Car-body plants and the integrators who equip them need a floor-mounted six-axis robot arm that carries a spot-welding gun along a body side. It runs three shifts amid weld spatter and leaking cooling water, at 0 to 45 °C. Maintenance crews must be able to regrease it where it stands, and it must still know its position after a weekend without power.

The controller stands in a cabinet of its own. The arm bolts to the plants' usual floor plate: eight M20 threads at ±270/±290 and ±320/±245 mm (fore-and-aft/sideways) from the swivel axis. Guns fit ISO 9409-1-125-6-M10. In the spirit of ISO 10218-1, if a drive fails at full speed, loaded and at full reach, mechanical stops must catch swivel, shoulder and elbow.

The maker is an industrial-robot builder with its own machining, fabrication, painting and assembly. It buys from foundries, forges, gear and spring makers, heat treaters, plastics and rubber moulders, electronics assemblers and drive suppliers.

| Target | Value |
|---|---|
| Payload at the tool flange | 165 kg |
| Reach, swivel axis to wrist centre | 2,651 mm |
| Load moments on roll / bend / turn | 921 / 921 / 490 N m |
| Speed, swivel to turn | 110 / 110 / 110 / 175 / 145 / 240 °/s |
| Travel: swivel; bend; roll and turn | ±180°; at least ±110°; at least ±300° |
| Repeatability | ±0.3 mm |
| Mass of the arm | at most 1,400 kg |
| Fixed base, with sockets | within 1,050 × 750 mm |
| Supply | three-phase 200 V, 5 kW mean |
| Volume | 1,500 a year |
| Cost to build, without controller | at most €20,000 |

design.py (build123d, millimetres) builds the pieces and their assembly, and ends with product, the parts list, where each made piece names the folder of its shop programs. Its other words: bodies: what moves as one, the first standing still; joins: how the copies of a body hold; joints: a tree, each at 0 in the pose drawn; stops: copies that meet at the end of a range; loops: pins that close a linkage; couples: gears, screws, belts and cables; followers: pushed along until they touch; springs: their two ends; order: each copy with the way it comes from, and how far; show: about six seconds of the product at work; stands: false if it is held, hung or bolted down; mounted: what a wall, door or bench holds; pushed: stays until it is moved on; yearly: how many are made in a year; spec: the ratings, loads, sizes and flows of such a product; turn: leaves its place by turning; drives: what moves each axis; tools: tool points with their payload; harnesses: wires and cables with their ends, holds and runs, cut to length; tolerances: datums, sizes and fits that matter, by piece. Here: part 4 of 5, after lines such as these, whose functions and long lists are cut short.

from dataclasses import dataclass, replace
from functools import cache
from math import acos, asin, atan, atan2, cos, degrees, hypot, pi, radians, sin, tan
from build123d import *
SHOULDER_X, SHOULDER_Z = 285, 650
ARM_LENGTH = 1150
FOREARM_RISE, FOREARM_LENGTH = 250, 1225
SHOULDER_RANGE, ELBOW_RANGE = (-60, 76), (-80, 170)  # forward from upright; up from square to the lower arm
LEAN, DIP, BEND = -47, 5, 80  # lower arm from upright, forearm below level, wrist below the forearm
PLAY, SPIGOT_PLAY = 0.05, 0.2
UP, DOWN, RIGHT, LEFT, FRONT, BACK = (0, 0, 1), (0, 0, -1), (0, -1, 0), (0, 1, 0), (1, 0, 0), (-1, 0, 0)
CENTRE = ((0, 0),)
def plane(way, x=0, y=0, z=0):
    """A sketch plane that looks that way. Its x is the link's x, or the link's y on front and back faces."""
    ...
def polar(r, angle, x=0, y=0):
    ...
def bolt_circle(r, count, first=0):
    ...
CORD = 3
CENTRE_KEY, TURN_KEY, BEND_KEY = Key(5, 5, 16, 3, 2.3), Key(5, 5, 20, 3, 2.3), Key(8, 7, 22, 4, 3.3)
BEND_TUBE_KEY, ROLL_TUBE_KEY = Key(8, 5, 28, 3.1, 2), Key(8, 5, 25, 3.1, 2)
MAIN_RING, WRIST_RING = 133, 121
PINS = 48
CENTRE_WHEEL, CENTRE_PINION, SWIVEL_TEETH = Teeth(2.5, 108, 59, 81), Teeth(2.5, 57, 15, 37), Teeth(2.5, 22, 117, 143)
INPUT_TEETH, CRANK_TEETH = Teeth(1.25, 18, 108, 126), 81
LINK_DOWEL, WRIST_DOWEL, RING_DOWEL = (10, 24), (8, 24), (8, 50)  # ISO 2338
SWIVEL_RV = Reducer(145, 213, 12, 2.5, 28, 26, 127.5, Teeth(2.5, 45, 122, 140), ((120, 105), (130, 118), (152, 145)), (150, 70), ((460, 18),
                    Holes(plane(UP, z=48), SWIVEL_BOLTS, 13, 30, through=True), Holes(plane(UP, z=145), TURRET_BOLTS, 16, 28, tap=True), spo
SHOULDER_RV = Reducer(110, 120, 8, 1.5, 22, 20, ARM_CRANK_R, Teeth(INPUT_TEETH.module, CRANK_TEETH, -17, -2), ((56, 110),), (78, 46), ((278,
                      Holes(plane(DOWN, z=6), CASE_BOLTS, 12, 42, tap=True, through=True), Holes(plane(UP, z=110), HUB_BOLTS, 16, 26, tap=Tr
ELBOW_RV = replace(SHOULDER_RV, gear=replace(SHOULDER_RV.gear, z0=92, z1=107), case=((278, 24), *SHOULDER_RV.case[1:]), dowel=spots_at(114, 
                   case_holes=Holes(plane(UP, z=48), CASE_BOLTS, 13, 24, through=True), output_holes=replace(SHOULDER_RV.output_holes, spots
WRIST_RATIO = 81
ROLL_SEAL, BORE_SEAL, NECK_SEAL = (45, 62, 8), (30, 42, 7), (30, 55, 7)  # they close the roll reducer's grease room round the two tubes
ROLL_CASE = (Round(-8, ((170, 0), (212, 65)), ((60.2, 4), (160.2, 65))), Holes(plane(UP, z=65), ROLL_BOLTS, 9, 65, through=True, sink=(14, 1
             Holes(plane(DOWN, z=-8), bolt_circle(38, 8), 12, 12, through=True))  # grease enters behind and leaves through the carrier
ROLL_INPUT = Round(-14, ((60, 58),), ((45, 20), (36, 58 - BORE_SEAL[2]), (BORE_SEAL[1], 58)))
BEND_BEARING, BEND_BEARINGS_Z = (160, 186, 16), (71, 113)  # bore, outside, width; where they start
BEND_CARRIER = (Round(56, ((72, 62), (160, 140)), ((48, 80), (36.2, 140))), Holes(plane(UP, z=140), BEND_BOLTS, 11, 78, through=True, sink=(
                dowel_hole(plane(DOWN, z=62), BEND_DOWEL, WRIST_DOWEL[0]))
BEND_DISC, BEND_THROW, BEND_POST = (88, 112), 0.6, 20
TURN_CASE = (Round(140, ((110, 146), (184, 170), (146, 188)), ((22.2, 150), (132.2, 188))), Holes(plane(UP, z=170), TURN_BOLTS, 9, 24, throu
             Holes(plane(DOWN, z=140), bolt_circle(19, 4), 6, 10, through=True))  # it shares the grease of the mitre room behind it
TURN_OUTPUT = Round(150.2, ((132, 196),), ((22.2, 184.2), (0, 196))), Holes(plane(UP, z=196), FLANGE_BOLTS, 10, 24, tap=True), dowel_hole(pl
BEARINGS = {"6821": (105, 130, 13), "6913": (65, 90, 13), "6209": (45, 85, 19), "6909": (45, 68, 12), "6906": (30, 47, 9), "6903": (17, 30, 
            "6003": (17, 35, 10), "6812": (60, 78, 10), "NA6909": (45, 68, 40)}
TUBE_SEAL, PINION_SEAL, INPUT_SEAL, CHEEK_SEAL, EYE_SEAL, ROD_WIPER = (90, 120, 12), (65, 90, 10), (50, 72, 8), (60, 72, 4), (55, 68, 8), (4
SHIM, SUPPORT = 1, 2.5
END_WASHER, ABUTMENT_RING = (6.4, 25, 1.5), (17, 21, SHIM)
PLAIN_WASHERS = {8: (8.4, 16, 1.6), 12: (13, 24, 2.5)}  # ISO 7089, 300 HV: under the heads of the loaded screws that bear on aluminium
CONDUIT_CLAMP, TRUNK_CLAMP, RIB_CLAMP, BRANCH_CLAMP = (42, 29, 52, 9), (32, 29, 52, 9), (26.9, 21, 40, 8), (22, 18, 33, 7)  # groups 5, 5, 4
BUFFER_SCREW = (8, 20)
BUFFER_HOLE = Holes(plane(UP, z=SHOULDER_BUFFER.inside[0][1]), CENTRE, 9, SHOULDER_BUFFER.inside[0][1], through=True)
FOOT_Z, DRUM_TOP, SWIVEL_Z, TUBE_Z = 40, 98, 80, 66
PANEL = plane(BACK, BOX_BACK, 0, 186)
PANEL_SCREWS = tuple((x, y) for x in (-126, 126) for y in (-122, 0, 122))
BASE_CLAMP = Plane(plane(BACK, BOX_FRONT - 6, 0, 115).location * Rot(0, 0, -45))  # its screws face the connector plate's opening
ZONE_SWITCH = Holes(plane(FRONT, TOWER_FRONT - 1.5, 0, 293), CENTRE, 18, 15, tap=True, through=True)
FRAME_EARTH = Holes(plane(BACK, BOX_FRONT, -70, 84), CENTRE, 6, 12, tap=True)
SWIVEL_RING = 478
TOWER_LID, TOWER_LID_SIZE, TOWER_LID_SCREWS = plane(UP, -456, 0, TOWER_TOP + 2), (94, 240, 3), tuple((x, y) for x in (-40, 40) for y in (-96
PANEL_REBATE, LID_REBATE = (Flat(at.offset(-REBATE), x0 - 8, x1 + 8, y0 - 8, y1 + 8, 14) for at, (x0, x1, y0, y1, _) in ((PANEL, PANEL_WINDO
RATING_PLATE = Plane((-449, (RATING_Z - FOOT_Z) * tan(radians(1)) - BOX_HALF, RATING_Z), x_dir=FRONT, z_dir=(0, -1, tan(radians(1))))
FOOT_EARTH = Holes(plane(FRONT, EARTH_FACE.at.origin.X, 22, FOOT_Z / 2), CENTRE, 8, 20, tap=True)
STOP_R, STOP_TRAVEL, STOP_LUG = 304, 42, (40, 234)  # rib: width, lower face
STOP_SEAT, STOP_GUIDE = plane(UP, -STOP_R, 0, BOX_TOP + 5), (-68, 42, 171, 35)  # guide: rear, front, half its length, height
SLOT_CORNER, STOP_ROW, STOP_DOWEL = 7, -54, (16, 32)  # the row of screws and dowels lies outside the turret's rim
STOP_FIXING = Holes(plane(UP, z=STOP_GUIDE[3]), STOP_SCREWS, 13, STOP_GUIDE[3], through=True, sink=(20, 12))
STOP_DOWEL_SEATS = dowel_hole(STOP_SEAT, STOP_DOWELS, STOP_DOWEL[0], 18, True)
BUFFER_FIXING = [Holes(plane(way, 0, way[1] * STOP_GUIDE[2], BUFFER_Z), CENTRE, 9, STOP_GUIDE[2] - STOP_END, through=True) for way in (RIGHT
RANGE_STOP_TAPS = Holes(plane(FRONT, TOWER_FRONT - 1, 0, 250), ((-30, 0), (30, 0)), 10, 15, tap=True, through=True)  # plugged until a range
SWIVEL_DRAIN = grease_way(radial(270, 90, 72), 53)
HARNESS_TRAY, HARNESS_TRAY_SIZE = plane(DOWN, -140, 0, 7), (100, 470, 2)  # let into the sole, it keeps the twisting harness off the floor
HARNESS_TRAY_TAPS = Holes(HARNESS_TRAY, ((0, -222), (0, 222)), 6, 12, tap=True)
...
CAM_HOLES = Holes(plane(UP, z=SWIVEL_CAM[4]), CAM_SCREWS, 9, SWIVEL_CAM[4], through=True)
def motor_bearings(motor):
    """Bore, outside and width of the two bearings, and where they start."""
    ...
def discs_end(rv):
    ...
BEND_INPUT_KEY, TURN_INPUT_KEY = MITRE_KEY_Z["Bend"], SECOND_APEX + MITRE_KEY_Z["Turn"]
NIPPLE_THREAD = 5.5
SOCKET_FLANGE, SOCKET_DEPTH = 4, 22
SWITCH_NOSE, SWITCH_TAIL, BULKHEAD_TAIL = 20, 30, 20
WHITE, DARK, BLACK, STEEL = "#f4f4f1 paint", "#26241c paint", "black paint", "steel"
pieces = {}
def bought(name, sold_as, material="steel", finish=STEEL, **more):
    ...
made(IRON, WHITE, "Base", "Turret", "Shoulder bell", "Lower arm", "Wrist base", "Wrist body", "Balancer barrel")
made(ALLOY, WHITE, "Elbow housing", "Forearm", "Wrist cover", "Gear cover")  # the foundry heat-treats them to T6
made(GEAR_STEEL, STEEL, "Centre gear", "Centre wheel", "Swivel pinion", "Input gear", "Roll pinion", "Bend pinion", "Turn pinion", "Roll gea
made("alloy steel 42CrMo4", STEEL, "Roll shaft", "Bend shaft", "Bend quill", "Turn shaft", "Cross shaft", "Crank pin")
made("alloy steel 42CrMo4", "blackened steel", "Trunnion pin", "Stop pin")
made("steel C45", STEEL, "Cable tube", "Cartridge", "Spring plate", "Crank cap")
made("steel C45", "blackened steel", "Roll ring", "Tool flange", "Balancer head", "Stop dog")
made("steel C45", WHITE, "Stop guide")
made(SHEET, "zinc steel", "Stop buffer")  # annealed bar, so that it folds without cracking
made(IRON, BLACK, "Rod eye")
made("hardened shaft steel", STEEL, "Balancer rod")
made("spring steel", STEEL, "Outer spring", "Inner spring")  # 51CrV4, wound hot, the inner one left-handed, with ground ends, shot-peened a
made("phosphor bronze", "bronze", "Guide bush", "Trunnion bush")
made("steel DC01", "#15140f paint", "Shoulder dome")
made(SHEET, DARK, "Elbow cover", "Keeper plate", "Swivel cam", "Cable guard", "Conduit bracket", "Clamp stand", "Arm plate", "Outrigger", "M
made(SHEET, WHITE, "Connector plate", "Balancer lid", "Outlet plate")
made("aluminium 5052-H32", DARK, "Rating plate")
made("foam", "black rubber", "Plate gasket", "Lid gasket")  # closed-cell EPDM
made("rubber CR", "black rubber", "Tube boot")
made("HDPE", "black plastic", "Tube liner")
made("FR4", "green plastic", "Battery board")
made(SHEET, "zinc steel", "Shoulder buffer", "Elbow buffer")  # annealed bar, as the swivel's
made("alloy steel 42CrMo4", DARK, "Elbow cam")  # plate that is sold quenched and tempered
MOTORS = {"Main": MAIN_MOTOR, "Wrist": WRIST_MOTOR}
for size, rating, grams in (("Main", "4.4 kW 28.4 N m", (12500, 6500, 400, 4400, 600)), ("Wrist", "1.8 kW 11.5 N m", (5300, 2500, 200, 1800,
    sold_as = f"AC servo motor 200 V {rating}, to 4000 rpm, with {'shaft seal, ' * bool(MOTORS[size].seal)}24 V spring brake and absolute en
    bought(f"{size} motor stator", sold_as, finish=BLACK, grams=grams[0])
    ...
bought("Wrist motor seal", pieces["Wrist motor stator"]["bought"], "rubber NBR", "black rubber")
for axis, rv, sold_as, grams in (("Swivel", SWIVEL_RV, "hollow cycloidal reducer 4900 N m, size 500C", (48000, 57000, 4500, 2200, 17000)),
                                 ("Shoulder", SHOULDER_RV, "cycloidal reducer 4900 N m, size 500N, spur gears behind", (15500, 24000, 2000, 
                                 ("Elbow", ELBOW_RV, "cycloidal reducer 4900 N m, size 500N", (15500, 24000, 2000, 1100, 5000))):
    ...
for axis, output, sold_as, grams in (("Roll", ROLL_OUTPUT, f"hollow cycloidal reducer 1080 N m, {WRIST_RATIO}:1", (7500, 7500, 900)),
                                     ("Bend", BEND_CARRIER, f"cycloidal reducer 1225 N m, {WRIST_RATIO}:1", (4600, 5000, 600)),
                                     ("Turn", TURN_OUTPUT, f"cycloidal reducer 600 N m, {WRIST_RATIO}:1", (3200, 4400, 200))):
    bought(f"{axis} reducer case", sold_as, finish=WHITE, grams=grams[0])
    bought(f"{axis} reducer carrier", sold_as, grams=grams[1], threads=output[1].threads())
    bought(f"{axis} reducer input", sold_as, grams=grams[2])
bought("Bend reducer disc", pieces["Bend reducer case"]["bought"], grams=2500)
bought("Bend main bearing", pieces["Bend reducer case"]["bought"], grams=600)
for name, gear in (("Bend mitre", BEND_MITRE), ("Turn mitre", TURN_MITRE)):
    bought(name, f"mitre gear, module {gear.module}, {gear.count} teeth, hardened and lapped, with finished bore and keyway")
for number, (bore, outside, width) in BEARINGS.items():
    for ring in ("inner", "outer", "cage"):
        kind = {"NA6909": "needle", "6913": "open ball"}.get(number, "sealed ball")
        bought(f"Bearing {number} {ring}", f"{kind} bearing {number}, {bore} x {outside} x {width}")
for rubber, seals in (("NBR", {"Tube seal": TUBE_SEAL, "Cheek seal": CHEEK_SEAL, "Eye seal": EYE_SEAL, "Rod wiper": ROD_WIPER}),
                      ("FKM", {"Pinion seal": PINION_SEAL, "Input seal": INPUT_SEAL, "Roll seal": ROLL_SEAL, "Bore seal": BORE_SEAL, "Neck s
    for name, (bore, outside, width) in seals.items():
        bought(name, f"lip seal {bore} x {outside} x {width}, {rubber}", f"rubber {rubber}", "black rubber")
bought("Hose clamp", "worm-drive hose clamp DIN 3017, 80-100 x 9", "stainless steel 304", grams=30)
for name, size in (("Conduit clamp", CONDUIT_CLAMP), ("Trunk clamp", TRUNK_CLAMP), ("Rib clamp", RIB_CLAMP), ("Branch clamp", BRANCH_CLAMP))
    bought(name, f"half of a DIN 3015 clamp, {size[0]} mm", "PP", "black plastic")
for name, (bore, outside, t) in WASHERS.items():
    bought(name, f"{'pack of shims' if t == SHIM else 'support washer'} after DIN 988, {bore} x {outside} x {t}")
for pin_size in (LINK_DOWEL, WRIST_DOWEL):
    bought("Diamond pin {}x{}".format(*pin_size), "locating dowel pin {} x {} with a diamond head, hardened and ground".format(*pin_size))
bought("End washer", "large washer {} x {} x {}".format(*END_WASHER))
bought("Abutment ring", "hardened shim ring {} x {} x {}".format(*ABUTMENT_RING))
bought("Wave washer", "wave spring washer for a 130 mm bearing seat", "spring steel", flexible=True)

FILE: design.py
for name, sold_as, material, finish, d, length, grams in (("Grease nipple", "grease nipple DIN 71412 A, M6", "steel", "zinc steel", 6, NIPPLE_THREAD, 3),
                                                          ("Air union", "push-in bulkhead union for 6 mm hose, M14 x 1", "brass", "nickel", 14, BULKHEAD_TAIL, 25),
                                                          ("Tool socket", "panel socket M12, 8 poles, 30 V 2 A, M14 x 1", "brass", "nickel", 14, BULKHEAD_TAIL, 20)):
    bought(name, sold_as, material, finish, grams=grams, threads=[{"male": True, "d": d, "pitch": 1, "from": [0, 0, 0], "to": [0, 0, -length]}])
bought("Edge trim", f"rubber edge trim for {BRACKET_T} mm sheet, as a grommet", "rubber NBR", "black rubber")
bought("Circlip", "circlip DIN 472, 47 x 1.75", "spring steel", "blackened steel", flexible=True)
bought("Port cap", "push-in cap for a 60 mm hole", "rubber NBR", "black rubber")
bought("Base socket", "heavy-duty bulkhead socket, size 24 B, with modular insert", "aluminium", "grey paint", grams=130)
bought("Socket insert", pieces["Base socket"]["bought"], "PC", "dark grey plastic", grams=140)
bought("Battery", "lithium battery pack 3.6 V 8 Ah, primary, with fuse and lead", "ABS", "blue plastic", grams=90)
bought("Zone switch", "inductive proximity switch M18, 24 V, 8 mm range", "brass", "nickel", grams=60, threads=[{"male": True, "d": 18, "pitch": 1, "from": [0, 0, 0], "to": [0, 0, -SWITCH_TAIL]}])
pieces["Grease plug"] = {"bought": "ISO4026 M10x10"}
pieces.update({"Standoff": {"bought": f"STANDOFF M3x{STANDOFF}"}, "Tie rod": {"bought": "ROD M{}x{}".format(*TIE_ROD)}, "Tie rod nut": {"bought": f"ISO4032 M{TIE_ROD[0]}"},
               "Set screw": {"bought": "ISO4026 M{}x{}".format(*SET_SCREW)}})

# ================================================================ where each copy goes, in the order of assembly
places, spot_of, bodies = {}, {}, {"base": []}
joints, couples, joins, drives, holds, sockets = [], [], [], [], {}, {}
FLIP = Rot(180, 0, 0)


def point(at, x=0, y=0, z=0):
    return list((at * Pos(x, y, z)).position)


def heading(at, x=0, y=0, z=1):
    return list((at * Pos(x, y, z)).position - at.position)


def fit(name, body, *where):
    """Copies of a piece on a body; gives their names."""
    copies = [f"{name}-{len(places.setdefault(name, [])) + k + 1}" for k in range(len(where))]
    places[name] += where
    spot_of.update(zip(copies, where))
    bodies.setdefault(body, []).extend(copies)
    return copies


def put(copies, way=None, travel=40):
    return {"put": copies, "from": list(way), "travel": travel} if way else {"put": copies}


def group(name, steps, way, travel):
    return [{"group": name, "steps": steps}, put([f"@{name}"], way, travel)]


# Bearings (k5, J7), keys (P9), seals and caps are drawn at their nominal sizes; their interference lies in those tolerances
def pressed(copies, into):
    joins.extend([copy, into[0], "press"] for copy in copies)
    return copies


def screws(body, d, length, seats, button=False):
    name = f"{'Button screw' if button else 'Screw'} M{d}x{length}"
    pieces[name] = {"bought": f"{'ISO7380' if button else 'ISO4762'} M{d}x{length}"}
    return put(fit(name, body, *seats), heading(seats[0]), length + 1)


def washers(body, d, seats):
    pieces[f"Washer M{d}"] = {"bought": f"ISO7089 M{d}", "finish": WHITE}
    return put(fit(f"Washer M{d}", body, *seats), heading(seats[0]), 10)


def via(step, *moves):
    """A step whose way in has further moves."""
    return {"put": step["put"], "path": [[v * step["travel"] for v in step["from"]], *map(list, moves)]}


def seats(at, spots, z=0):
    return [at * Pos(x, y, z) for x, y in spots]


def plugs(body, holes, frame=Location()):
    return put(fit("Grease plug", body, *holes.seats(frame)), heading(holes.seats(frame)[0]), 12)


def o_ring(body, at, d):
    pieces[f"O-ring {d - CORD}x{CORD}"] = {"bought": f"ORING {d - CORD}x{CORD}", "material": "rubber NBR"}
    return put(fit(f"O-ring {d - CORD}x{CORD}", body, at * Pos(0, 0, -1.15)), heading(at), 10)


def key_in(body, key, at, d, z, shaft):
    name = f"Key {key.w}x{key.h}x{key.length}"
    bought(name, f"parallel key DIN 6885 A, {key.w} x {key.h} x {key.length}")
    return put(pressed(fit(name, body, at * key.at(d, z).location), shaft), heading(at, 1, 0, 0), key.in_shaft + 1)


def bearing(number, at, inner_body, outer_body, shaft, housing, ball_body=None):
    """shaft, housing: what each ring is pressed to; None where it slides."""
    inner, outer = fit(f"Bearing {number} inner", inner_body, at), fit(f"Bearing {number} outer", outer_body, at)
    for ring, seat in ((inner, shaft), (outer, housing)):
        if seat:
            pressed(ring, seat)
    return inner + outer + fit(f"Bearing {number} cage", ball_body or outer_body, at)


def dowel(body, size, holes, frame, into):
    """Half of it stands out of that face; the other link's hole is a sliding fit."""
    name, spots = "Dowel {}x{}".format(*size), holes.seats(frame, -size[1] / 2 - holes.depth / 2 * holes.through)
    pieces[name] = {"bought": "ISO2338 {}x{}".format(*size)}
    return put(pressed(fit(name, body, *spots), into), heading(spots[0]), size[1])


def diamond_pins(body, holes, frame, into, size=LINK_DOWEL):
    """Pressed into a piece while it lies loose on the press's table; their heads slide into its mate."""
    spots = [at * Rot(0, 0, degrees(atan2(y, x))) for at, (x, y) in zip(holes.seats(frame, -size[1] / 2), holes.spots)]
    return put(pressed(fit("Diamond pin {}x{}".format(*size), body, *spots), into), heading(spots[0]), size[1])


def nipple(body, holes, frame):
    return put(fit("Grease nipple", body, *holes.seats(frame)), heading(holes.seats(frame)[0]), 7)


def bonded(copies, to):
    """With retaining compound, or thread locker."""
    joins.extend([copy, to[0], "glue"] for copy in copies)
    return copies


def hinge(name, on, at, moves=None, **more):
    joints.append({"name": name, "type": "hinge", "on": on, "moves": moves or name, "at": point(at), "axis": heading(at), **more})


def follows(name, on, at, drive, ratio, follower, driver, **more):
    hinge(name, on, at)
    couples.append({"follows": name, "drive": drive, "ratio": ratio, "between": [follower[0], driver[0]], **more})


def in_mesh(at, count, mate, mate_count):
    """Turns a gear about its axis until its teeth stand in the gaps of its mate."""
    toward = lambda a, b: degrees(atan2(*point(a.inverse() * b, z=50)[1::-1]))
    return at * Rot(0, 0, toward(at, mate) - (180 - toward(mate, at) * mate_count) % 360 / count)


def in_mesh_facing(at, count, mate, mate_count):
    """The same for a spur gear whose axis points the other way."""
    return in_mesh(at * FLIP, count, mate, mate_count) * FLIP


def fit_reducer(axis, rv, case_at, carrier_at, case_body, carrier_body, sense, turning="carrier"):
    """A main reducer. sense: which way its carrier turns in its case as the axis runs forward."""
    joint = axis.lower()
    turn = PINS * degrees(atan2(*heading(carrier_at.inverse() * case_at, 1, 0, 0)[1::-1]))
    case, carrier = fit(f"{axis} reducer case", case_body, case_at), fit(f"{axis} reducer carrier", carrier_body, carrier_at)
    copies = case + carrier + fit(f"{axis} main bearing", case_body, case_at, case_at * Pos(0, 0, discs_end(rv)))
    for k, spot in enumerate(bolt_circle(rv.crank_r, 3), 1):
        at = carrier_at * Pos(*spot) * Rot(0, 0, turn)
        crank = fit(f"{axis} crank gear", f"{joint} crank {k}", at)
        by_pins, by_disc = (joint, -PINS * sense, [f"{axis} rear disc-1"], case if turning == "case" else carrier), (f"{joint} crank 1", 1, crank, [f"{axis} rear disc-1"])
        follows(f"{joint} crank {k}", carrier_body, at * Pos(0, 0, rv.plate / 2), *(by_pins if k == 1 else by_disc), unit=True)
        copies += crank
    for k, (which, side) in enumerate((("rear", 1), ("front", -1))):
        at = carrier_at * Pos(*polar(side * rv.throw, turn), rv.plate + k * rv.disc)
        disc = fit(f"{axis} {which} disc", f"{joint} {which} disc", at)
        follows(f"{joint} {which} disc", f"{joint} crank 1", at * Pos(rv.crank_r, 0, rv.disc / 2), f"{joint} crank 1", -1, disc, [f"{axis} crank gear-1"], unit=True)
        copies += disc
    return copies

def fit_buffers(name, lug, arm):
    """Each cup is held by one screw in its bottom, with thread locker."""
    steps = []
    for holes in lug.taps:
        at = holes.seats(ARM)[0]
        steps += [put(fit(name, "lower arm", at), heading(at)), via(screws("lower arm", *BUFFER_SCREW, BUFFER_HOLE.seats(at)), [v * lug.buffer.end for v in heading(at)])]
        bonded(steps[-1]["put"], arm)
    return steps


def fit_motor(axis, size, body, at, turned_at, gear, gear_screw, drive, ratio, mate, disturbed=()):
    """A motor with its keyed gear. disturbed: the axes before it in the wrist, which turn its rotor too; each one's share is a hinge at one of the rotor's ball races."""
    motor, rotor_body = MOTORS[size], f"{axis.lower()} rotor"
    unit = [copy for part in ("stator", "brake", "encoder") for copy in fit(f"{size} motor {part}", body, at)]
    rotor, pinion, on = fit(f"{size} motor rotor", rotor_body, turned_at), fit(gear, rotor_body, turned_at), body
    for k, z in enumerate(motor_bearings(motor)[1]):
        race = f"{axis.lower()} motor race {k + 1}" if k < len(disturbed) else body
        unit += fit(f"{size} motor bearing", race, at * Pos(0, 0, z))
        if race != body:
            follows(race, on, at * Pos(0, 0, z + 8), disturbed[k], ratio, pinion, mate)
            on = race
    if motor.seal:
        unit += fit(f"{size} motor seal", body, at * Pos(0, 0, -5.5))
    follows(rotor_body, on, at * Pos(0, 0, -14), drive, ratio, pinion, mate)
    drives.append({"joint": axis.lower(), "by": [unit[0], rotor[0]], "brake": True, **RATINGS[axis]})
    sockets[axis] = [(copy, at * motor.socket(power).location) for copy, power in ((unit[0], True), (unit[2], False))]
    length, seat = gear_screw
    steps = [put(unit + rotor), key_in(rotor_body, motor.key, turned_at, motor.shaft[0], motor.key_z, rotor), put(pinion, heading(at), 90), screws(rotor_body, 8, length, [turned_at * Pos(0, 0, seat)])]
    bonded(steps[-1]["put"], rotor)
    if size == "Wrist":
        ring = bearing("6209", at * Pos(0, 0, PINION_BOSS - BEARINGS["6209"][2]), rotor_body, body, pinion, None)
        steps[2:3] = group(gear.lower(), [put(pinion), put(ring, heading(at, z=-1), 45)], heading(at), 90)
    sealing = [] if axis in ("Shoulder", "Elbow") else [o_ring(body, at * FLIP, MAIN_RING if size == "Main" else WRIST_RING)]  # those two seats are drained
    return [*sealing, *group(f"{axis.lower()} motor", steps, heading(at, z=-1), 260),
            screws(body, motor.bolt, 30 if size == "Wrist" else 35, seats(at * FLIP, motor.bolts, motor.flange))]


# Motor torque x ratio x 0.8, but no more than the reducer's rating. The turn motor turns with the roll as well as with the bend
RATINGS = {"Swivel": {"rated": 4200, "peak": 10500, "speed": 110}, "Shoulder": {"rated": 4900, "peak": 12250, "speed": 110}, "Elbow": {"rated": 4900, "peak": 12250, "speed": 110},
           "Roll": {"rated": 1080, "peak": 2700, "speed": 175}, "Bend": {"rated": 1220, "peak": 3050, "speed": 145, "with": "roll"}, "Turn": {"rated": 600, "peak": 1500, "speed": 240, "with": "bend"}}

# ---------------------------------------------------------------- the six axes
ALONG, ACROSS = plane(FRONT).location, plane(RIGHT).location
FOREARM = ELBOW * plane(FRONT, z=FOREARM_RISE).location
hinge("swivel", "base", Pos(0, 0, SWIVEL_Z + 94), "turret", range=[-180, 180])
hinge("shoulder", "turret", ARM * plane(LEFT, y=-53).location, "lower arm", range=[end - LEAN for end in SHOULDER_RANGE])
hinge("elbow", "lower arm", ELBOW * plane(RIGHT, y=-142).location, "upper arm", range=[end + DIP - LEAN for end in ELBOW_RANGE])
hinge("roll", "upper arm", FOREARM * Pos(0, 0, TIP_X + 35), "wrist", range=[-360, 360])
hinge("bend", "wrist", WRIST * plane(LEFT, y=-CHEEK_FACE).location, "hand", range=[-125 - BEND, 125 - BEND])
hinge("turn", "hand", HAND * plane(FRONT, 170).location, "flange", range=[-360, 360])

# ---------------------------------------------------------------- base and swivel
base, turret = fit("Base", "base", Location()), fit("Turret", "turret", Location())
tube_at, swivel_at = Pos(0, 0, TUBE_Z), Pos(0, 0, SWIVEL_Z)
swivel_unit = fit_reducer("Swivel", SWIVEL_RV, swivel_at, swivel_at, "base", "turret", 1)
centre_at = in_mesh(Pos(0, 0, SWIVEL_Z + SWIVEL_RV.bore[0][1]), CENTRE_PINION.count, spot_of["Swivel crank gear-1"], SWIVEL_RV.gear.count)
centre_gear = fit("Centre gear", "centre gear", centre_at)
centre_wheel = pressed(fit("Centre wheel", "centre gear", centre_at), centre_gear)
follows("centre gear", "turret", centre_at * Pos(0, 0, 6), "swivel crank 1", -SWIVEL_RV.gear.count / CENTRE_PINION.count, centre_gear, ["Swivel crank gear-1"])
motor_at, stop_at = PEDESTAL.location * FLIP, STOP_SEAT.location
joints.append({"name": "stop pin", "type": "slide", "on": "base", "moves": "stop pin", "at": point(stop_at, z=STOP_GUIDE[3] / 2), "axis": LEFT, "range": [-STOP_TRAVEL, STOP_TRAVEL]})
stop_guide, mouth_at = [put(fit("Stop guide", "base", stop_at))], tube_at * Pos(0, 0, CABLE_TUBE[0].end)
for holes in BUFFER_FIXING:
    stop_guide += [put(fit("Stop buffer", "base", holes.seats(stop_at, -holes.depth)[0] * FLIP), UP), screws("base", 8, 25, holes.seats(stop_at), True)]
joins += [["Hose clamp-1", "Tube boot-1", "clamp"], ["Tube boot-1", "Cable tube-1", "press"]]
order = [
    put(base), plugs("base", SWIVEL_DRAIN[0]), plugs("base", RANGE_STOP_TAPS), screws("base", 8, 16, FOOT_EARTH.seats(), True),
    put(bonded(fit("Rating plate", "base", RATING_PLATE.location), base), RIGHT),
    put(fit("Harness tray", "base", HARNESS_TRAY.location), DOWN), screws("base", 6, 12, HARNESS_TRAY_TAPS.seats(lift=HARNESS_TRAY_SIZE[2]), True),
    put(fit("Cable tube", "base", tube_at), UP), screws("base", 6, 16, CABLE_TUBE[1].seats(tube_at)),
    o_ring("base", Pos(0, 0, DRUM_TOP), SWIVEL_RING), put(swivel_unit, UP, 270), screws("base", 12, 50, SWIVEL_RV.case_holes.seats(swivel_at)),
    dowel("base", STOP_DOWEL, replace(STOP_DOWEL_SEATS, through=False), Location(), base),
    put(fit("Stop pin", "stop pin", stop_at * Pos(0, 0, PLAY)), UP), *group("stop guide", stop_guide, UP, 150), screws("base", 12, 40, STOP_FIXING.seats(stop_at)),
    *group("centre gear", [put(centre_gear), key_in("centre gear", CENTRE_KEY, centre_at, round(WHEEL_SEAT), WHEEL_KEY, centre_gear), put(centre_wheel, UP),
                           put(bearing("6821", centre_at, "centre gear", "turret", centre_gear, None), DOWN),
                           put(bearing("6821", centre_at * Pos(0, 0, CENTRE_GEAR.end - BEARINGS["6821"][2]), "centre gear", "turret", centre_gear, None), UP)], UP, 160),
    put(fit("Wave washer", "turret", centre_at * Pos(0, 0, CENTRE_GEAR.end)), UP),
    *group("turret", [put(turret), diamond_pins("turret", TURRET_PIN_SEAT, Location(), turret)], UP, 150), screws("turret", 16, 80, TURRET_FIXING.seats()),
    put(pressed(fit("Tube seal", "turret", Pos(0, 0, ROOF_Z) * FLIP), turret), UP), put(bearing("6913", motor_at * Pos(0, 0, PINION_BEARING_Z), "swivel rotor", "turret", None, turret), UP, 100),
    put(pressed(fit("Pinion seal", "turret", motor_at * Pos(0, 0, PINION_SEAL_Z)), turret), UP, 75), via(plugs("turret", SWIVEL_PLUGS), (0, 0, 600)), plugs("turret", PEDESTAL_PLUG),
    put(fit("Tube liner", "base", mouth_at), UP, LINER_LENGTH + 10), put(fit("Tube boot", "base", mouth_at), UP), put(fit("Hose clamp", "base", mouth_at * Pos(0, 0, 2 - BOOT_SKIRT)), UP, 80),
    put(fit("Swivel cam", "turret", Pos(0, 0, CAM_Z)), (*polar(1, 20), 0), 150), screws("turret", 8, 35, CAM_HOLES.seats(Pos(0, 0, CAM_Z))),
    put(fit("Stop dog", "turret", DOG.location), DOG.z_dir), screws("turret", 10, 35, DOG_HOLES.seats(DOG.location))]
swivel_motor = fit_motor("Swivel", "Main", "turret", motor_at, in_mesh_facing(motor_at, SWIVEL_TEETH.count, centre_at, CENTRE_WHEEL.count), "Swivel pinion", (80, SWIVEL_PINION.end),
                         "centre gear", CENTRE_WHEEL.count / SWIVEL_TEETH.count, centre_wheel)

# ---------------------------------------------------------------- shoulder
ARM_RATIO = 1 + PINS * CRANK_TEETH / INPUT_TEETH.count
bell_at, rear = DRUM.location, SHOULDER_RV.length - HUB_SEAT
case_at = plane(RIGHT, SHOULDER_X, rear, SHOULDER_Z).location
bell, arm = fit("Shoulder bell", "turret", bell_at), fit("Lower arm", "lower arm", ARM)
crank_pin = pressed(fit("Crank pin", "lower arm", CRANK), arm)  # in a press, while the arm is loose
shoulder_unit = fit_reducer("Shoulder", SHOULDER_RV, case_at, ARM * plane(RIGHT, y=rear).location, "turret", "lower arm", -1)
motor_at = Plane((SHOULDER_X, BELL_MOTOR, SHOULDER_Z), x_dir=DOWN, z_dir=RIGHT).location
order += [
    *group("shoulder gearing", [put(bell), put(shoulder_unit, RIGHT, 60), screws("turret", 12, 100, BELL_FIXING.seats(bell_at)),
                                put(pressed(fit("Input seal", "turret", motor_at * Pos(0, 0, 8)), bell), LEFT), plugs("turret", BELL_PLUGS, bell_at)], LEFT, 400),
    *(via(screws("turret", 12, 45, half), (x, 0, 0), (0, 0, 500)) for half, x in ((DRUM_FIXING.seats()[:10], -120), (DRUM_FIXING.seats()[10:], 120))),
    put(fit("Clamp stand", "turret", Location()), BACK), via(screws("turret", 8, 20, STAND_FIXING.seats(lift=BRACKET_T)), (-60, 0, 0), (0, 0, 400)),
    *group("lower arm", [put(arm), put(crank_pin, RIGHT, 60), *(diamond_pins("lower arm", holes, ARM, arm) for holes in ARM_PIN_SEATS),
                         o_ring("lower arm", ARM * plane(LEFT, y=-HUB_SEAT).location, HUB_RING),
                         *fit_buffers("Shoulder buffer", HUB_LUG, arm), *fit_buffers("Elbow buffer", HEAD_LUG, arm),
                         put(pressed(fit("Port cap", "lower arm", ARM * ARM_PORT.location), arm), LEFT), *(plugs("lower arm", holes, ARM) for holes in ARM_PLUGS)], RIGHT, 400),
    screws("lower arm", 16, 65, HUB_FIXING.seats(ARM)),
    *fit_motor("Shoulder", "Main", "turret", motor_at, in_mesh(motor_at, INPUT_TEETH.count, spot_of["Shoulder crank gear-1"], SHOULDER_RV.gear.count), "Input gear", (65, INPUT_GEAR.end),
               "shoulder crank 1", -ARM_RATIO / PINS, ["Shoulder crank gear-1"])]

# ---------------------------------------------------------------- balancer
barrel, forward, backward = fit("Balancer barrel", "balancer", BALANCER), heading(BALANCER), heading(BALANCER, z=-1)
sides = [BALANCER * plane(way).location for way in (RIGHT, LEFT)]
pins = [plane(RIGHT, *TRUNNION).location, plane(LEFT, *TRUNNION).location]
plate_at = BALANCER * Pos(0, 0, PLATE_Z)
eye_at = BALANCER * Plane((0, 0, ROD_LINE.length), x_dir=UP, z_dir=RIGHT).location
eye, tie_rod = fit("Rod eye", "balancer rod", eye_at), fit("Tie rod", "balancer rod", plate_at * Pos(0, 0, 8 + ROD_LENGTH + TIE_ROD_IN))
lid_at = BALANCER * plane(DOWN, z=BARREL_BACK).location
hinge("trunnion", "turret", pins[0], "balancer")
joints.append({"name": "balancer rod", "type": "slide", "on": "balancer", "moves": "balancer rod", "at": point(BALANCER, z=BARREL_FRONT), "axis": forward})
# A press closes the head against the springs, whose plate then rests on the barrel's tail. With the arm upright, the tie rod's nut draws the rod up to the eye.
order += [
    *group("rod eye", [put(eye), put(bearing("NA6909", CRANK * Pos(0, 0, NEEDLES[0]), "lower arm", "balancer rod", None, eye), RIGHT, 60),
                       *(put(pressed(fit("Eye seal", "balancer rod", at * Pos(0, 0, -EYE_WIDTH / 2)), eye), heading(at, z=-1)) for at in (eye_at, eye_at * FLIP)),
                       nipple("balancer rod", EYE_NIPPLE, eye_at)], RIGHT, 70),
    put(fit("Crank cap", "lower arm", CRANK), RIGHT), screws("lower arm", 16, 30, [CRANK * Pos(0, 0, CRANK_CAP.end)]),
    *group("balancer", [
        put(barrel), *(put(pressed(fit("Trunnion bush", "balancer", at), barrel), heading(at)) for at in sides),
        put(fit("Spring plate", "balancer rod", plate_at), forward, 480), put(fit("Balancer rod", "balancer rod", plate_at * Pos(0, 0, 8)), forward, 480),
        *(put(fit(f"{name} spring", "balancer", plate_at * Pos(0, 0, seat)), forward, 540) for name, (*_, seat) in SPRINGS.items()),
        put(fit("Balancer head", "balancer", BALANCER), forward, 150), screws("balancer", 10, 30, BALANCER_HEAD[1].seats(BALANCER)),
        put(fit("Guide bush", "balancer", BALANCER), forward, 180), screws("balancer", 6, 20, GUIDE_BUSH[1].seats(BALANCER)), nipple("balancer", GUIDE_BUSH[2], BALANCER),
        put(pressed(fit("Rod wiper", "balancer", BALANCER * Pos(0, 0, BUSH_FRONT - ROD_WIPER[2])), ["Guide bush-1"]), forward, 80)], backward, 700),
    *(step for at in pins for step in (put(fit("Trunnion pin", "turret", at), heading(at), 70), screws("turret", 8, 25, TRUNNION_PIN[1].seats(at)), nipple("turret", TRUNNION_GREASE[0], at))),
    put(bonded(tie_rod, eye), backward, 650), put(bonded(fit("Tie rod nut", "balancer rod", plate_at * Pos(0, 0, SPRING_PLATE.start) * FLIP), tie_rod), backward, 100),
    put(fit("Balancer lid", "balancer", lid_at), backward), screws("balancer", 6, 12, seats(lid_at, LID_SCREWS, LID_T), True), *swivel_motor]
dome_at, keepers = ARM * DOME.location, seats(EAR_FACE.location, KEEPER_SPOTS)
order += [
    put(fit("Shoulder dome", "lower arm", dome_at), RIGHT, 250), screws("lower arm", 5, 10, DOME_HOLES.seats(dome_at), True),
    put(fit("Keeper plate", "turret", *keepers), RIGHT), screws("turret", 8, 20, [seat for at in keepers for seat in seats(at, KEEPER_SCREWS, KEEPER_SIZE[2])])]

# ---------------------------------------------------------------- elbow
housing, rear = fit("Elbow housing", "upper arm", ELBOW), ELBOW_RV.length - HEAD_SEAT
case_at, cover_at, side_at = ELBOW * plane(RIGHT, y=rear).location, ARM * HEAD.location, ELBOW * HOUSING_SIDE.location
elbow_unit = fit_reducer("Elbow", ELBOW_RV, case_at, ARM * plane(RIGHT, 0, rear, ARM_LENGTH).location, "upper arm", "lower arm", -1, "case")
motor_at = ELBOW * Plane((0, ELBOW_MOTOR_Y, 0), x_dir=BACK, z_dir=RIGHT).location
order += [
    *group("elbow", [put(housing), put(elbow_unit, RIGHT, 80), screws("upper arm", 12, 55, ELBOW_RV.case_holes.seats(case_at)),
                     dowel("upper arm", LINK_DOWEL, HOUSING_HOLES[2], ELBOW, housing),
                     put(pressed(fit("Input seal", "upper arm", motor_at * Pos(0, 0, 8)), housing), LEFT), plugs("upper arm", HOUSING_PLUGS, ELBOW),
                     put(fit("Elbow cam", "upper arm", side_at), RIGHT), screws("upper arm", 12, 35, ELBOW_CAM_HOLES.seats(side_at)),
                     put(fit("Outrigger", "upper arm", ELBOW), RIGHT), screws("upper arm", 8, 16, seats(side_at, OUTRIGGER_SCREWS, BRACKET_T)),
                     put(pressed(fit("Edge trim", "upper arm", side_at), ["Outrigger-1"]), RIGHT, 20)], LEFT, 200),
    screws("lower arm", 16, 55, HEAD_FIXING.seats(ARM)), put(fit("Elbow cover", "lower arm", cover_at), RIGHT), screws("lower arm", 8, 16, seats(cover_at, CENTRE, ELBOW_COVER[1]), True),
    *fit_motor("Elbow", "Main", "upper arm", motor_at, in_mesh(motor_at, INPUT_TEETH.count, spot_of["Elbow crank gear-1"], ELBOW_RV.gear.count), "Input gear", (65, INPUT_GEAR.end),
               "elbow crank 1", -ARM_RATIO / PINS, ["Elbow crank gear-1"])]

# ---------------------------------------------------------------- wrist
ahead, behind, outward = heading(FOREARM), heading(FOREARM, z=-1), heading(HAND * ALONG)
neck_at, nose_at, cheek_at, tip_at = WRIST * ALONG, HAND * ALONG, HAND * ACROSS, FOREARM * Pos(0, 0, TIP_X)
bend_input_at = in_mesh(WRIST * ACROSS, BEND_MITRE.count, neck_at * FLIP, BEND_MITRE.count)
first_cross_at = in_mesh(WRIST * plane(LEFT).location, TURN_MITRE.count, neck_at * FLIP, TURN_MITRE.count)
second_cross_at = in_mesh(HAND * plane(LEFT, SECOND_APEX).location, CHEEK_PINION.count, first_cross_at, CHEEK_WHEEL.count)
last_mitre_at = in_mesh(nose_at * Pos(0, 0, SECOND_APEX), TURN_MITRE.count, second_cross_at, TURN_MITRE.count)
turn_input_at, gear_cover_at = last_mitre_at * Pos(0, 0, -SECOND_APEX), HAND * plane(LEFT, y=GEAR_FACE).location

forearm, wrist_base, wrist_body, cartridge = fit("Forearm", "upper arm", FOREARM), fit("Wrist base", "wrist", WRIST), fit("Wrist body", "hand", HAND), fit("Cartridge", "wrist", neck_at)
roll_shaft, bend_shaft, turn_shaft = (fit(f"{axis} shaft", f"{axis.lower()} shaft", FOREARM) for axis in WRIST_DRIVES)
quill = bonded(fit("Bend quill", "bend shaft", neck_at), bend_shaft)
roll_gear, bend_gear, turn_gear = (bonded(fit(f"{axis} gear", f"{axis.lower()} shaft", FOREARM * Pos(0, 0, x)), [f"{axis} shaft-1"]) for axis, x in zip(WRIST_DRIVES, (ROLL_GEAR_X, BEND_GEAR_X, TURN_GEAR_X)))
roll_input, bend_input, turn_input = fit("Roll reducer input", "roll shaft", tip_at), fit("Bend reducer input", "bend input", bend_input_at), fit("Turn reducer input", "turn input", turn_input_at)
bend_disc = fit("Bend reducer disc", "bend disc", Pos(heading(bend_input_at, BEND_THROW, 0, 0)) * WRIST * ACROSS)
roll_unit = fit("Roll reducer carrier", "wrist", tip_at) + fit("Roll reducer case", "upper arm", tip_at) + roll_input
bend_unit = fit("Bend reducer carrier", "wrist", WRIST * ACROSS) + fit("Bend reducer case", "hand", cheek_at) + bend_input + bend_disc
bend_unit += fit("Bend main bearing", "hand", *(cheek_at * Pos(0, 0, z) for z in BEND_BEARINGS_Z))
turn_unit = fit("Turn reducer carrier", "flange", nose_at) + fit("Turn reducer case", "hand", nose_at) + turn_input
bend_driver, bend_driven = bonded(fit("Bend mitre", "bend shaft", neck_at * FLIP), quill), bonded(fit("Bend mitre", "bend input", bend_input_at), bend_input)
first_mitre, last_mitre = bonded(fit("Turn mitre", "turn shaft", neck_at * FLIP), turn_shaft), bonded(fit("Turn mitre", "turn input", last_mitre_at), turn_input)


def shim(body, mitre, at):
    """Behind a mitre gear's hub."""
    return put(fit(f"Shim {round(mitre.bores[-1][0])}", body, at * Pos(0, 0, mitre.back)), heading(at, z=-1), 30)


def fit_cross_shaft(body, at, seat_body, seat, gear):
    """A cross shaft with its bearings and mitre gear, held by a circlip, and the spur gear on its outer end."""
    shaft = fit("Cross shaft", body, at)
    mitre, spur = bonded(fit("Turn mitre", body, at), shaft), bonded(fit(gear, body, at), shaft)
    steps = [put(shaft), *(put(bearing("6303", at * Pos(0, 0, z), body, seat_body, shaft, seat), way, 45) for z, way in zip(CROSS_BEARINGS, (RIGHT, LEFT))),
             put(fit("Support washer 37", seat_body, at * Pos(0, 0, CROSS_BEARINGS[0] - SUPPORT)), RIGHT), shim(body, TURN_MITRE, at), key_in(body, TURN_KEY, at, 17, CROSS_SHAFT[2][0], shaft), put(mitre, RIGHT)]
    return mitre, spur, [*group(body, steps, LEFT, 100), put(fit("Circlip", seat_body, at * Pos(0, 0, CIRCLIP_Z)), LEFT), put(fit("Shim 17", body, at * Pos(0, 0, CIRCLIP_Z)), LEFT),
                         key_in(body, TURN_KEY, at, 17, CROSS_SHAFT[2][1], shaft), put(spur, LEFT),
                         put(fit("End washer", body, at * Pos(0, 0, CHEEK_WHEEL.z1)), LEFT), screws(body, 6, 12, [at * Pos(0, 0, CHEEK_WHEEL.z1 + END_WASHER[2])], True)]


def lock(gear, shape, body):
    at = set_screw_hole(shape).seats(spot_of[gear[0]])[0]
    return put(bonded(fit("Set screw", body, at), gear), heading(at), 10)


first_cross_mitre, cheek_wheel, first_cross = fit_cross_shaft("first cross shaft", first_cross_at, "wrist", wrist_base, "Cheek wheel")
second_cross_mitre, cheek_pinion, second_cross = fit_cross_shaft("second cross shaft", second_cross_at, "hand", wrist_body, "Cheek pinion")

follows("roll shaft", "upper arm", FOREARM * Pos(0, 0, FOREARM_X), "roll", WRIST_RATIO, roll_input, roll_unit, unit=True)
follows("bend input", "wrist", bend_input_at * Pos(0, 0, 100), "bend", WRIST_RATIO, bend_disc, bend_unit[1:], unit=True)
follows("bend disc", "bend input", bend_input_at * Pos(BEND_THROW, 0, 100), "bend input", -1, bend_disc, bend_input, unit=True)
follows("bend shaft", "wrist", neck_at * Pos(0, 0, QUILL_SHOULDER + 7), "bend input", 1, bend_driver, bend_driven)
follows("turn input", "hand", nose_at * Pos(0, 0, NOSE_X), "turn", WRIST_RATIO, turn_input, turn_unit, unit=True)
follows("second cross shaft", "hand", second_cross_at * Pos(0, 0, 47), "turn input", -1, second_cross_mitre, last_mitre)
# The first cross shaft has its bearings in the wrist base, on the bend axis; its turn is counted from the hand
follows("first cross shaft", "hand", first_cross_at * Pos(0, 0, 63), "second cross shaft", -CHEEK_PINION.count / CHEEK_WHEEL.count, cheek_wheel, cheek_pinion)
# Bending the wrist turns the inner shaft too; that share is a hinge at the balls of its front bearing
follows("turn shaft balls", "wrist", neck_at * Pos(0, 0, -45), "bend", 1, first_mitre, first_cross_mitre)
follows("turn shaft", "turn shaft balls", neck_at * Pos(0, 0, -45), "first cross shaft", 1, first_mitre, first_cross_mitre)

front_bearing_at, rear_seat = neck_at * Pos(0, 0, -BEND_MITRE.bores[1][1]), CARTRIDGE.inside[0][1]
inner_shaft = [put(turn_shaft), put(fit("Abutment ring", "turn shaft", neck_at * Pos(0, 0, QUILL_BEARING - SHIM)), ahead, 125),
               put(bearing("6903", neck_at * Pos(0, 0, QUILL_BEARING), "turn shaft", "bend shaft", turn_shaft, None), ahead, 125)]
middle_shaft = [put(bend_shaft), put(pressed(fit("Neck seal", "wrist", neck_at * Pos(0, 0, CARTRIDGE.start + NECK_SEAL[2]) * FLIP), cartridge), ahead, 70),
                put(bearing("6006", neck_at * Pos(0, 0, rear_seat - BEARINGS["6006"][2]), "bend shaft", "wrist", bend_shaft, None), ahead, 60),
                put(fit("Support washer 30", "bend shaft", neck_at * Pos(0, 0, rear_seat)), ahead), key_in("bend shaft", BEND_TUBE_KEY, FOREARM, 30, BEND_SHAFT[2][1], bend_shaft)]

both_shafts = [put(quill), *group("inner shaft", inner_shaft, behind, 160), *group("middle shaft", middle_shaft, behind, 900), put(cartridge, ahead, 190),
               put(bearing("6006", neck_at * Pos(0, 0, QUILL_SHOULDER), "bend shaft", "wrist", quill, cartridge), ahead, 80),
               {**shim("bend shaft", BEND_MITRE, neck_at * FLIP), "travel": 70}, key_in("bend shaft", BEND_KEY, neck_at, 30, -MITRE_KEY_Z["Bend"], quill), put(bend_driver, ahead, 70),
               put(bearing("6003", front_bearing_at, "turn shaft", "bend shaft", turn_shaft, bend_driver, "turn shaft balls"), ahead),
               shim("turn shaft", TURN_MITRE, neck_at * FLIP), via(key_in("turn shaft", TURN_KEY, FOREARM, 17, TURN_SHAFT[2][1], turn_shaft), heading(FOREARM, z=30)), put(first_mitre, ahead)]
bend_key = key_in("bend input", BEND_KEY, bend_input_at, 30, BEND_INPUT_KEY, bend_input)
wrist = [
    put(wrist_base), *(plugs("wrist", holes, WRIST) for holes in KNUCKLE_PLUGS), *group("wrist shafts", both_shafts, behind, 200),
    {"group": "wrist body", "steps": [put(wrist_body), diamond_pins("hand", CHEEK_DOWEL_SEATS, HAND, wrist_body)]}, {"put": ["@wrist body"], "path": [[0, 16, 0], [260 * v for v in outward]]},
    *(plugs("hand", holes, HAND) for holes, _ in NOSE_GREASE), put(pressed(fit("Cheek seal", "hand", HAND * plane(LEFT, y=GEAR_CHEEK).location), wrist_body), LEFT, 50),
    put(bearing("6812", WRIST * plane(LEFT, y=GEAR_CHEEK + CHEEK_SEAL[2]).location, "wrist", "hand", wrist_base, wrist_body), LEFT, 50), *first_cross, *second_cross,
    put(fit("Gear cover", "hand", gear_cover_at), LEFT), screws("hand", 5, 16, GEAR_COVER_FIXING.seats(gear_cover_at)), plugs("hand", GEAR_COVER_PLUG, gear_cover_at),
    *group("bend reducer", [put(bend_unit), diamond_pins("wrist", BEND_CARRIER[2], WRIST * ACROSS, bend_unit, WRIST_DOWEL), shim("bend input", BEND_MITRE, bend_input_at),
                            via(bend_key, (0, 30, 0)), put(bend_driven, LEFT)], RIGHT, 120),
    screws("wrist", 10, 80, BEND_CARRIER[1].seats(WRIST * ACROSS)), put(fit("Wrist cover", "hand", cheek_at), RIGHT),
    washers("hand", 8, COVER_FIXING.seats(cheek_at)), screws("hand", 8, 45, COVER_FIXING.seats(cheek_at, PLAIN_WASHERS[8][2])), plugs("hand", COVER_PLUG, cheek_at),
    *group("turn reducer", [put(turn_unit), diamond_pins("flange", TURN_OUTPUT[2], nose_at, turn_unit, WRIST_DOWEL), shim("turn input", TURN_MITRE, last_mitre_at),
                            key_in("turn input", TURN_KEY, turn_input_at, 17, TURN_INPUT_KEY, turn_input), put(last_mitre, heading(nose_at, z=-1))], outward, 50),
    screws("hand", 8, 30, TURN_CASE[1].seats(nose_at)), put(fit("Tool flange", "flange", nose_at), outward), screws("flange", 10, 35, TOOL_FLANGE[1].seats(nose_at))]
outer_shaft = [put(roll_shaft), put(fit("Support washer 45", "roll shaft", FOREARM * Pos(0, 0, ROLL_SHAFT[0].outside[0][1] - SUPPORT)), behind, 130),
               put(bearing("6909", FOREARM * Pos(0, 0, ROLL_GEAR_X + ROLL_GEAR.end + SUPPORT), "roll shaft", "upper arm", roll_shaft, None), behind, 130)]
upper_arm = [
    put(forearm), *(plugs("upper arm", holes, FOREARM) for holes in (*FOREARM_PLUGS, ROLL_INLET[0])),
    put(pressed(fit("Roll seal", "upper arm", FOREARM * FOREARM_TIP[-1].at.offset(-ROLL_SEAL[2]).location), forearm), ahead, 50),
    *group("outer shaft", outer_shaft, behind, 750), via(key_in("roll shaft", ROLL_TUBE_KEY, FOREARM, 45, ROLL_SHAFT[2][1], roll_shaft), heading(FOREARM, z=35)),
    *group("roll reducer", [put(roll_unit), put(pressed(fit("Bore seal", "roll shaft", tip_at * Pos(0, 0, ROLL_INPUT.end - BORE_SEAL[2])), roll_input), ahead)], ahead, 45),
    screws("upper arm", 8, 70, ROLL_CASE[1].seats(tip_at)),
    *group("roll ring", [put(fit("Roll ring", "wrist", neck_at)), dowel("wrist", RING_DOWEL, ROLL_RING[2], neck_at, ["Roll ring-1"]), plugs("wrist", ROLL_OUTLET[0], neck_at),
                         *(screws("wrist", 6, 8, tap.seats(neck_at), True) for tap in RING_TAPS)], ahead, 40),
    *group("wrist", wrist, ahead, 850), *(via(screws("wrist", 10, 70, NECK_FIXING.seats(WRIST)[k:k + 4]), heading(WRIST, z=up)) for k, up in ((0, 200), (4, -300))),
    put(fit("Support washer 45", "roll shaft", FOREARM * Pos(0, 0, ROLL_GEAR_X + ROLL_GEAR.end)), behind, 130), key_in("roll shaft", ROLL_TUBE_KEY, FOREARM, 45, ROLL_SHAFT[2][0], roll_shaft),
    put(fit("Support washer 30", "bend shaft", FOREARM * Pos(0, 0, BEND_SHAFT[0].outside[0][1] - SUPPORT)), behind, 100),
    *group("roll gear", [put(roll_gear), put(bearing("6906", FOREARM * Pos(0, 0, ROLL_GEAR_X), "bend shaft", "roll shaft", None, roll_gear), behind)], behind, 130), lock(roll_gear, ROLL_GEAR, "roll shaft"),
    put(fit("Shim 30", "bend shaft", FOREARM * Pos(0, 0, BEND_GEAR_X + BEND_GEAR.end)), behind, 90), key_in("bend shaft", BEND_TUBE_KEY, FOREARM, 30, BEND_SHAFT[2][0], bend_shaft),
    put(fit("Abutment ring", "turn shaft", FOREARM * Pos(0, 0, TURN_SHAFT[0].outside[0][1] - SHIM)), behind, 60),
    *group("bend gear", [put(bend_gear), put(bearing("6003", FOREARM * Pos(0, 0, BEND_GEAR_X + BEND_GEAR.start), "turn shaft", "bend shaft", None, bend_gear), behind)], behind, 90),
    lock(bend_gear, BEND_GEAR, "bend shaft"), put(fit("Shim 17", "turn shaft", FOREARM * Pos(0, 0, TURN_GEAR_X + TURN_GEAR.end)), behind),
    key_in("turn shaft", TURN_KEY, FOREARM, 17, TURN_SHAFT[2][0], turn_shaft), put(turn_gear, behind), lock(turn_gear, TURN_GEAR, "turn shaft")]
order += group("forearm", upper_arm, ahead, 150)
for y in (-450, 450):
    half = [at for at in FOREARM_FIXING.seats(FOREARM) if at.position.Y * y > 0]
    order += [via(washers("upper arm", 12, half), (0, y, 0)), via(screws("upper arm", 12, 45, [at * Pos(0, 0, PLAIN_WASHERS[12][2]) for at in half]), (0, y, 0))]
for axis, length, disturbed in (("Roll", 80, ()), ("Bend", 55, ("roll",)), ("Turn", 25, ("roll", "turn shaft balls"))):
    (pinion, wheel, *_), motor_at = WRIST_DRIVES[axis], ELBOW * WRIST_MOUNTS[axis].location
    order += fit_motor(axis, "Wrist", "upper arm", motor_at, in_mesh(motor_at, pinion.count, spot_of[f"{axis} gear-1"], wheel.count), f"{axis} pinion", (length, pinion.z1 - 9),
                       f"{axis.lower()} shaft", -wheel.count / pinion.count, [f"{axis} gear-1"], disturbed)

# ---------------------------------------------------------------- brackets, connector plate and clamps
pad_at, panel_at = ARM * ARM_PAD.location, PANEL.location
board_at, battery_at, earth_at = panel_at * Pos(*BOARD_SPOT, PANEL_T - STANDOFF) * FLIP, panel_at * Pos(*BATTERY_SPOT) * FLIP, panel_at * Pos(*EARTH_SPOT) * FLIP
outlet_at, (tool_socket_at, *air_outlets), air_inlets = ELBOW * OUTLET.location, OUTLET_TAPS.seats(ELBOW * OUTLET.location), AIR_INLETS.seats(panel_at)
panel, switch_at, socket_places = fit("Connector plate", "base", panel_at), ZONE_SWITCH.seats()[0], seats(panel_at, SOCKET_SPOTS, PANEL_T)
earth_screw, frame_screw = (screws("base", 6, 8, [at], True) for at in (earth_at, FRAME_EARTH.at.location))  # a lug and a toothed washer lift each head by 2 mm
order += [
    put(fit("Cable guard", "turret", Location()), RIGHT, 80), screws("turret", 8, 16, seats(EAR_FACE.location, GUARD_SCREWS, BRACKET_T), True),
    put(fit("Conduit bracket", "turret", Location()), NOTCH.x_dir, 200), screws("turret", 8, 20, seats(NOTCH.location, SILL_SCREWS, BRACKET_T)), screws("turret", 6, 12, GUARD_TAPS[0].seats(lift=BRACKET_T), True),
    put(fit("Arm plate", "lower arm", pad_at), RIGHT), screws("lower arm", 8, 16, seats(pad_at, ARM_PAD_SCREWS, BRACKET_T), True),
    put(fit("Motor tray", "upper arm", ELBOW), heading(ELBOW, z=-1), 60), screws("upper arm", 8, 16, HOUSING_BOTTOM[1].seats(ELBOW, BRACKET_T))]
closing = [
    *group("outlet plate", [put(fit("Outlet plate", "upper arm", outlet_at)), put(fit("Tool socket", "upper arm", tool_socket_at) + fit("Air union", "upper arm", *air_outlets), heading(outlet_at))], heading(outlet_at), 45),
    screws("upper arm", 6, 20, seats(outlet_at, OUTLET_SCREWS, BRACKET_T)),
    put(fit("Lid gasket", "base", LID_REBATE.at.location), UP), put(fit("Tower lid", "base", TOWER_LID.location), UP),
    screws("base", 5, 10, seats(TOWER_LID.location, TOWER_LID_SCREWS, TOWER_LID_SIZE[2]), True), put(fit("Plate gasket", "base", PANEL_REBATE.at.location), BACK),
    *group("connector plate", [
        put(panel), put(pressed(fit("Standoff", "base", *(at * FLIP for at in seats(panel_at, STANDOFF_SPOTS, PANEL_T))), panel), BACK),
        *(put(fit("Base socket", "base", at) + fit("Socket insert", "base", at), BACK) for at in socket_places), screws("base", 4, 10, SOCKET_TAPS.seats(panel_at, SOCKET_FLANGE)),
        put(fit("Air union", "base", *air_inlets), BACK), put(fit("Battery board", "base", board_at), FRONT), screws("base", 3, 8, seats(board_at, BOARD_HOLES, BOARD_T)),
        put(fit("Battery", "base", battery_at), FRONT), screws("base", 4, 8, BATTERY_TAPS.seats(panel_at, 3)), earth_screw], BACK, 45),
    screws("base", 6, 16, seats(panel_at, PANEL_SCREWS, PANEL_T))]
order[1:1] = [put(fit("Zone switch", "base", switch_at), FRONT), frame_screw]

CLAMPS = {"base": ("Trunk clamp", TRUNK_CLAMP, "base", BASE_CLAMP.location, 60), "turret": ("Trunk clamp", TRUNK_CLAMP, "turret", STAND_CLAMP.location, 55),
          "rib": ("Rib clamp", RIB_CLAMP, "turret", RIB_CLAMP_SEAT.location, 45),
          "bracket": ("Conduit clamp", CONDUIT_CLAMP, "turret", BRACKET_CLAMP.location, 55), "arm": ("Conduit clamp", CONDUIT_CLAMP, "lower arm", pad_at * ARM_CLAMP.location, 55),
          "elbow": ("Conduit clamp", CONDUIT_CLAMP, "upper arm", ELBOW * ELBOW_CLAMP.location, 55), "tray": ("Branch clamp", BRANCH_CLAMP, "upper arm", ELBOW * TRAY_CLAMP.location, 35)}
for hold, (name, (_, height, apart, sink), body, at, length) in CLAMPS.items():
    bed, cap = fit(name, body, at), fit(name, body, at * Pos(0, 0, 2 * height) * FLIP)
    order.append(put(bed, heading(at), 25))
    steps = put(cap, heading(at), 25), screws(body, 6, length, seats(at, ((-apart / 2, 0), (apart / 2, 0)), 2 * height - sink))
    closing[:0] = [via(step, (-48, 0, 0), (0, 0, 400), (0, 700, 0)) for step in steps] if hold in ("turret", "rib") else steps
    holds[hold] = {"by": cap[0], "at": point(at, z=height), "along": heading(at, 0, 1, 0), "after": cap[0]}
HARNESS_AFTER = order[-1]["put"][0]
order += closing

# The bolted faces of grease rooms that have no O-ring get liquid gasket, as do the screws and plugs that open into those rooms; it seals and carries nothing
joins += [[f"{a}-1", f"{b}-1", "glue"] for a, b in (
    ("Cable tube", "Base"), ("Turret", "Swivel reducer carrier"), ("Shoulder bell", "Shoulder reducer case"), ("Elbow housing", "Elbow reducer case"), ("Lower arm", "Elbow reducer carrier"),
    ("Forearm", "Elbow housing"), ("Forearm", "Roll reducer case"), ("Roll ring", "Roll reducer carrier"), ("Roll ring", "Wrist base"), ("Wrist base", "Bend reducer carrier"),
    ("Roll shaft", "Roll reducer input"), ("Wrist cover", "Bend reducer case"), ("Gear cover", "Wrist body"), ("Wrist body", "Turn reducer case"))]

# The heads of these screws are touched up with the castings' paint.
for size in ("M12x50", "M12x45", "M12x40", "M12x100", "M10x70", "M8x45", "M5x16"):
    pieces[f"Screw {size}"]["finish"] = WHITE

# ================================================================ wiring
# The controller stands in its own cabinet; its three cables plug into the connector plate.
#   Power sockets: each serves three motors, with four modules of 3 x 40 A, one of 12 x 10 A and the frame's earth contact.
#                  200 V three-phase from one servo amplifier for each motor: 33 A rated (84 A peak) on 10 mm2 to the three main motors, 17 A rated (42 A peak) on 4 mm2 to the wrist's;
#                  24 V, 1 A from the brake board to each spring brake on 0.5 mm2; protective earth to each motor, the plate and the base.
#                  The breaker and the fuses are in the cabinet, where the stop button opens the amplifiers' contactor and the brake supply.
#   Signal socket: 5 V, 0.15 A and a serial pair to each absolute encoder in a screened cable; 24 V, 0.1 A and an input for the zone switch;
#                  eight cores for the gun's valves and sensors, 24 V, 0.5 A each, to the tool socket under the forearm.
#   Battery board: 3.6 V, under 1 mA from the lithium pack to each encoder on 0.25 mm2.
#   Air:           two hoses at 6 bar from the connector plate to the outlet plate. Weld current and water come with the gun, in a hose pack of its own.
ends = {"backup": {"board": "Battery board-1", "ref": "J3"},
        "earth": {"on": earth_screw["put"][0], "by": "ring M6", "at": point(earth_at), "out": UP, "row": FRONT},
        "frame": {"on": frame_screw["put"][0], "by": "ring M6", "at": point(FRAME_EARTH.at.location), "out": RIGHT, "row": BACK},
        "zone": {"on": "Zone switch-1", "by": "lead", "at": point(switch_at, z=-SWITCH_TAIL), "out": BACK}}
for k, (name, at, (poles, amps, mm2)) in enumerate(zip(("power 1", "power 2", "signal"), socket_places, ((25, 40, 10), (25, 40, 10), (64, 10, 1.5))), 1):
    ends[name] = {"on": f"Base socket-{k}", "drawn": f"Socket insert-{k}", "by": f"heavy-duty {poles}", "at": point(at, z=-SOCKET_DEPTH), "out": FRONT, "amps": amps, "mm2": mm2, "keyed": "coding pins"}
for k, at in enumerate(air_outlets + air_inlets, 1):
    ends[f"air {k}"] = {"on": f"Air union-{k}", "by": "fitting", "at": point(at, z=-BULKHEAD_TAIL), "out": heading(at, z=-1)}
ends["tool"] = {"on": "Tool socket-1", "by": "mould", "at": point(tool_socket_at, z=-BULKHEAD_TAIL), "out": heading(tool_socket_at, z=-1)}
wires = [["PE", f"power {k}.25", f"{end}.1", "10 mm2 green-yellow PTFE flex"] for k, end in ((1, "frame"), (2, "earth"))]
wires += [[f"ZONE {net}", f"signal.{25 + k}", f"zone.{1 + k}", f"0.25 mm2 {colour}", 0.1] for k, (net, colour) in enumerate((("24V", "brown"), ("0V", "blue"), ("OUT", "black")))]
cables = [{"kind": "PU hose 6x4", "d": 6, "from": f"air {k + 2}", "to": f"air {k}"} for k in (1, 2)]
cables.append({"kind": "8x0.25 robot cable", "d": 5.6, "from": "signal", "to": "tool",
               "cores": [[f"TOOL {pin}", str(27 + pin), str(pin), colour, 0.5] for pin, colour in enumerate(("white", "brown", "green", "yellow", "grey", "pink", "blue", "red"), 1)]})

for n, (axis, (power, encoder)) in enumerate(sockets.items()):
    motor, coder, main, net = f"{axis.lower()} motor", f"{axis.lower()} encoder", axis not in WRIST_DRIVES, axis.upper()
    for name, (copy, at), plug in ((motor, power, "M40 6" if main else "M23 6"), (coder, encoder, "M17 6")):
        ends[name] = {"on": copy, "by": plug, "at": point(at), "out": heading(at), "row": heading(at, 1, 0, 0), "keyed": f"insert at key position {n + 1}", "fitted_in_place": True}
    size, amps = ("10 mm2", 33) if main else ("4 mm2", 17)
    cores = [(f"{net} {phase}", f"{size} {colour} PTFE flex 600 V", amps) for phase, colour in zip("UVW", ("red", "white", "black"))]
    cores += [("PE", f"{size} green-yellow PTFE flex", 0), (f"{net} BRAKE+", "0.5 mm2 yellow flex", 1), (f"{net} BRAKE-", "0.5 mm2 blue flex", 1)]
    contacts = [4 * (n // 2) + k for k in (1, 2, 3, 4)] + [12 + 2 * (n // 2) + k for k in (1, 2)]
    wires += [[name, f"power {n % 2 + 1}.{contact}", f"{motor}.{pin}", kind, load] for pin, (contact, (name, kind, load)) in enumerate(zip(contacts, cores), 1)]
    wires += [[name, f"backup.{2 * n + pin}", f"{coder}.{4 + pin}", f"0.25 mm2 {colour} flex", 0.001] for pin, (name, colour) in enumerate((("VBAT", "orange"), ("GND", "grey")), 1)]
    cables.append({"kind": "4x0.25 screened robot cable", "d": 5.3, "from": "signal", "to": coder, "cores": [
        [f"{net} {name}", str(4 * n + pin), str(pin), colour, load] for pin, (name, colour, load) in enumerate((("5V", "red", 0.15), ("0V", "black", 0.15), ("DATA+", "blue", 0.02), ("DATA-", "white", 0.02)), 1)]})

CONDUIT_Y = ELBOW_CLAMP.origin.Y - CONDUIT_CLAMP[1]
holds.update({"box": {"at": [-350, -50, 150], "along": [0.6, 0.7, -0.35]}, "tub": {"at": [66, 138, 530], "along": DOWN}, "motors": {"at": [190, 215, 440], "along": [0.6, 0.8, 0]},
              "air": {"at": [-450, -74, 225], "along": [0.2, 0, -1]}, "gun": {"at": point(ELBOW, 245, -55, 66), "along": heading(ELBOW, -0.6, 0.72, -0.35)},
              "back": {"tie": "Motor tray-1", "at": point(ELBOW, TRAY_TIE[0], TRAY_Y - 11, TRAY_TIE[1]), "along": heading(ELBOW, -1, 0, 0)}, "wrist motors": {"at": point(ELBOW, -155, 200, 95), "along": heading(ELBOW, -0.2, -0.6, 0.75)}})
ends["elbow motor"]["exit"] = ends["elbow encoder"]["exit"] = LEFT  # angled plugs


def on_elbow(*spots):
    return [point(ELBOW, *spot) for spot in spots]


def covered(cover, *runs):
    return [{"via": run, "cover": cover} for run in runs]


# Free lengths from a breakout to a motor's power and encoder plugs.
TAILS = {"motors": {"swivel": (155, 290), "shoulder": (145, 260)}, "back": {"elbow": (215, 98)}, "wrist motors": {"roll": (240, 180), "bend": (500, 405), "turn": (295, 215)}}
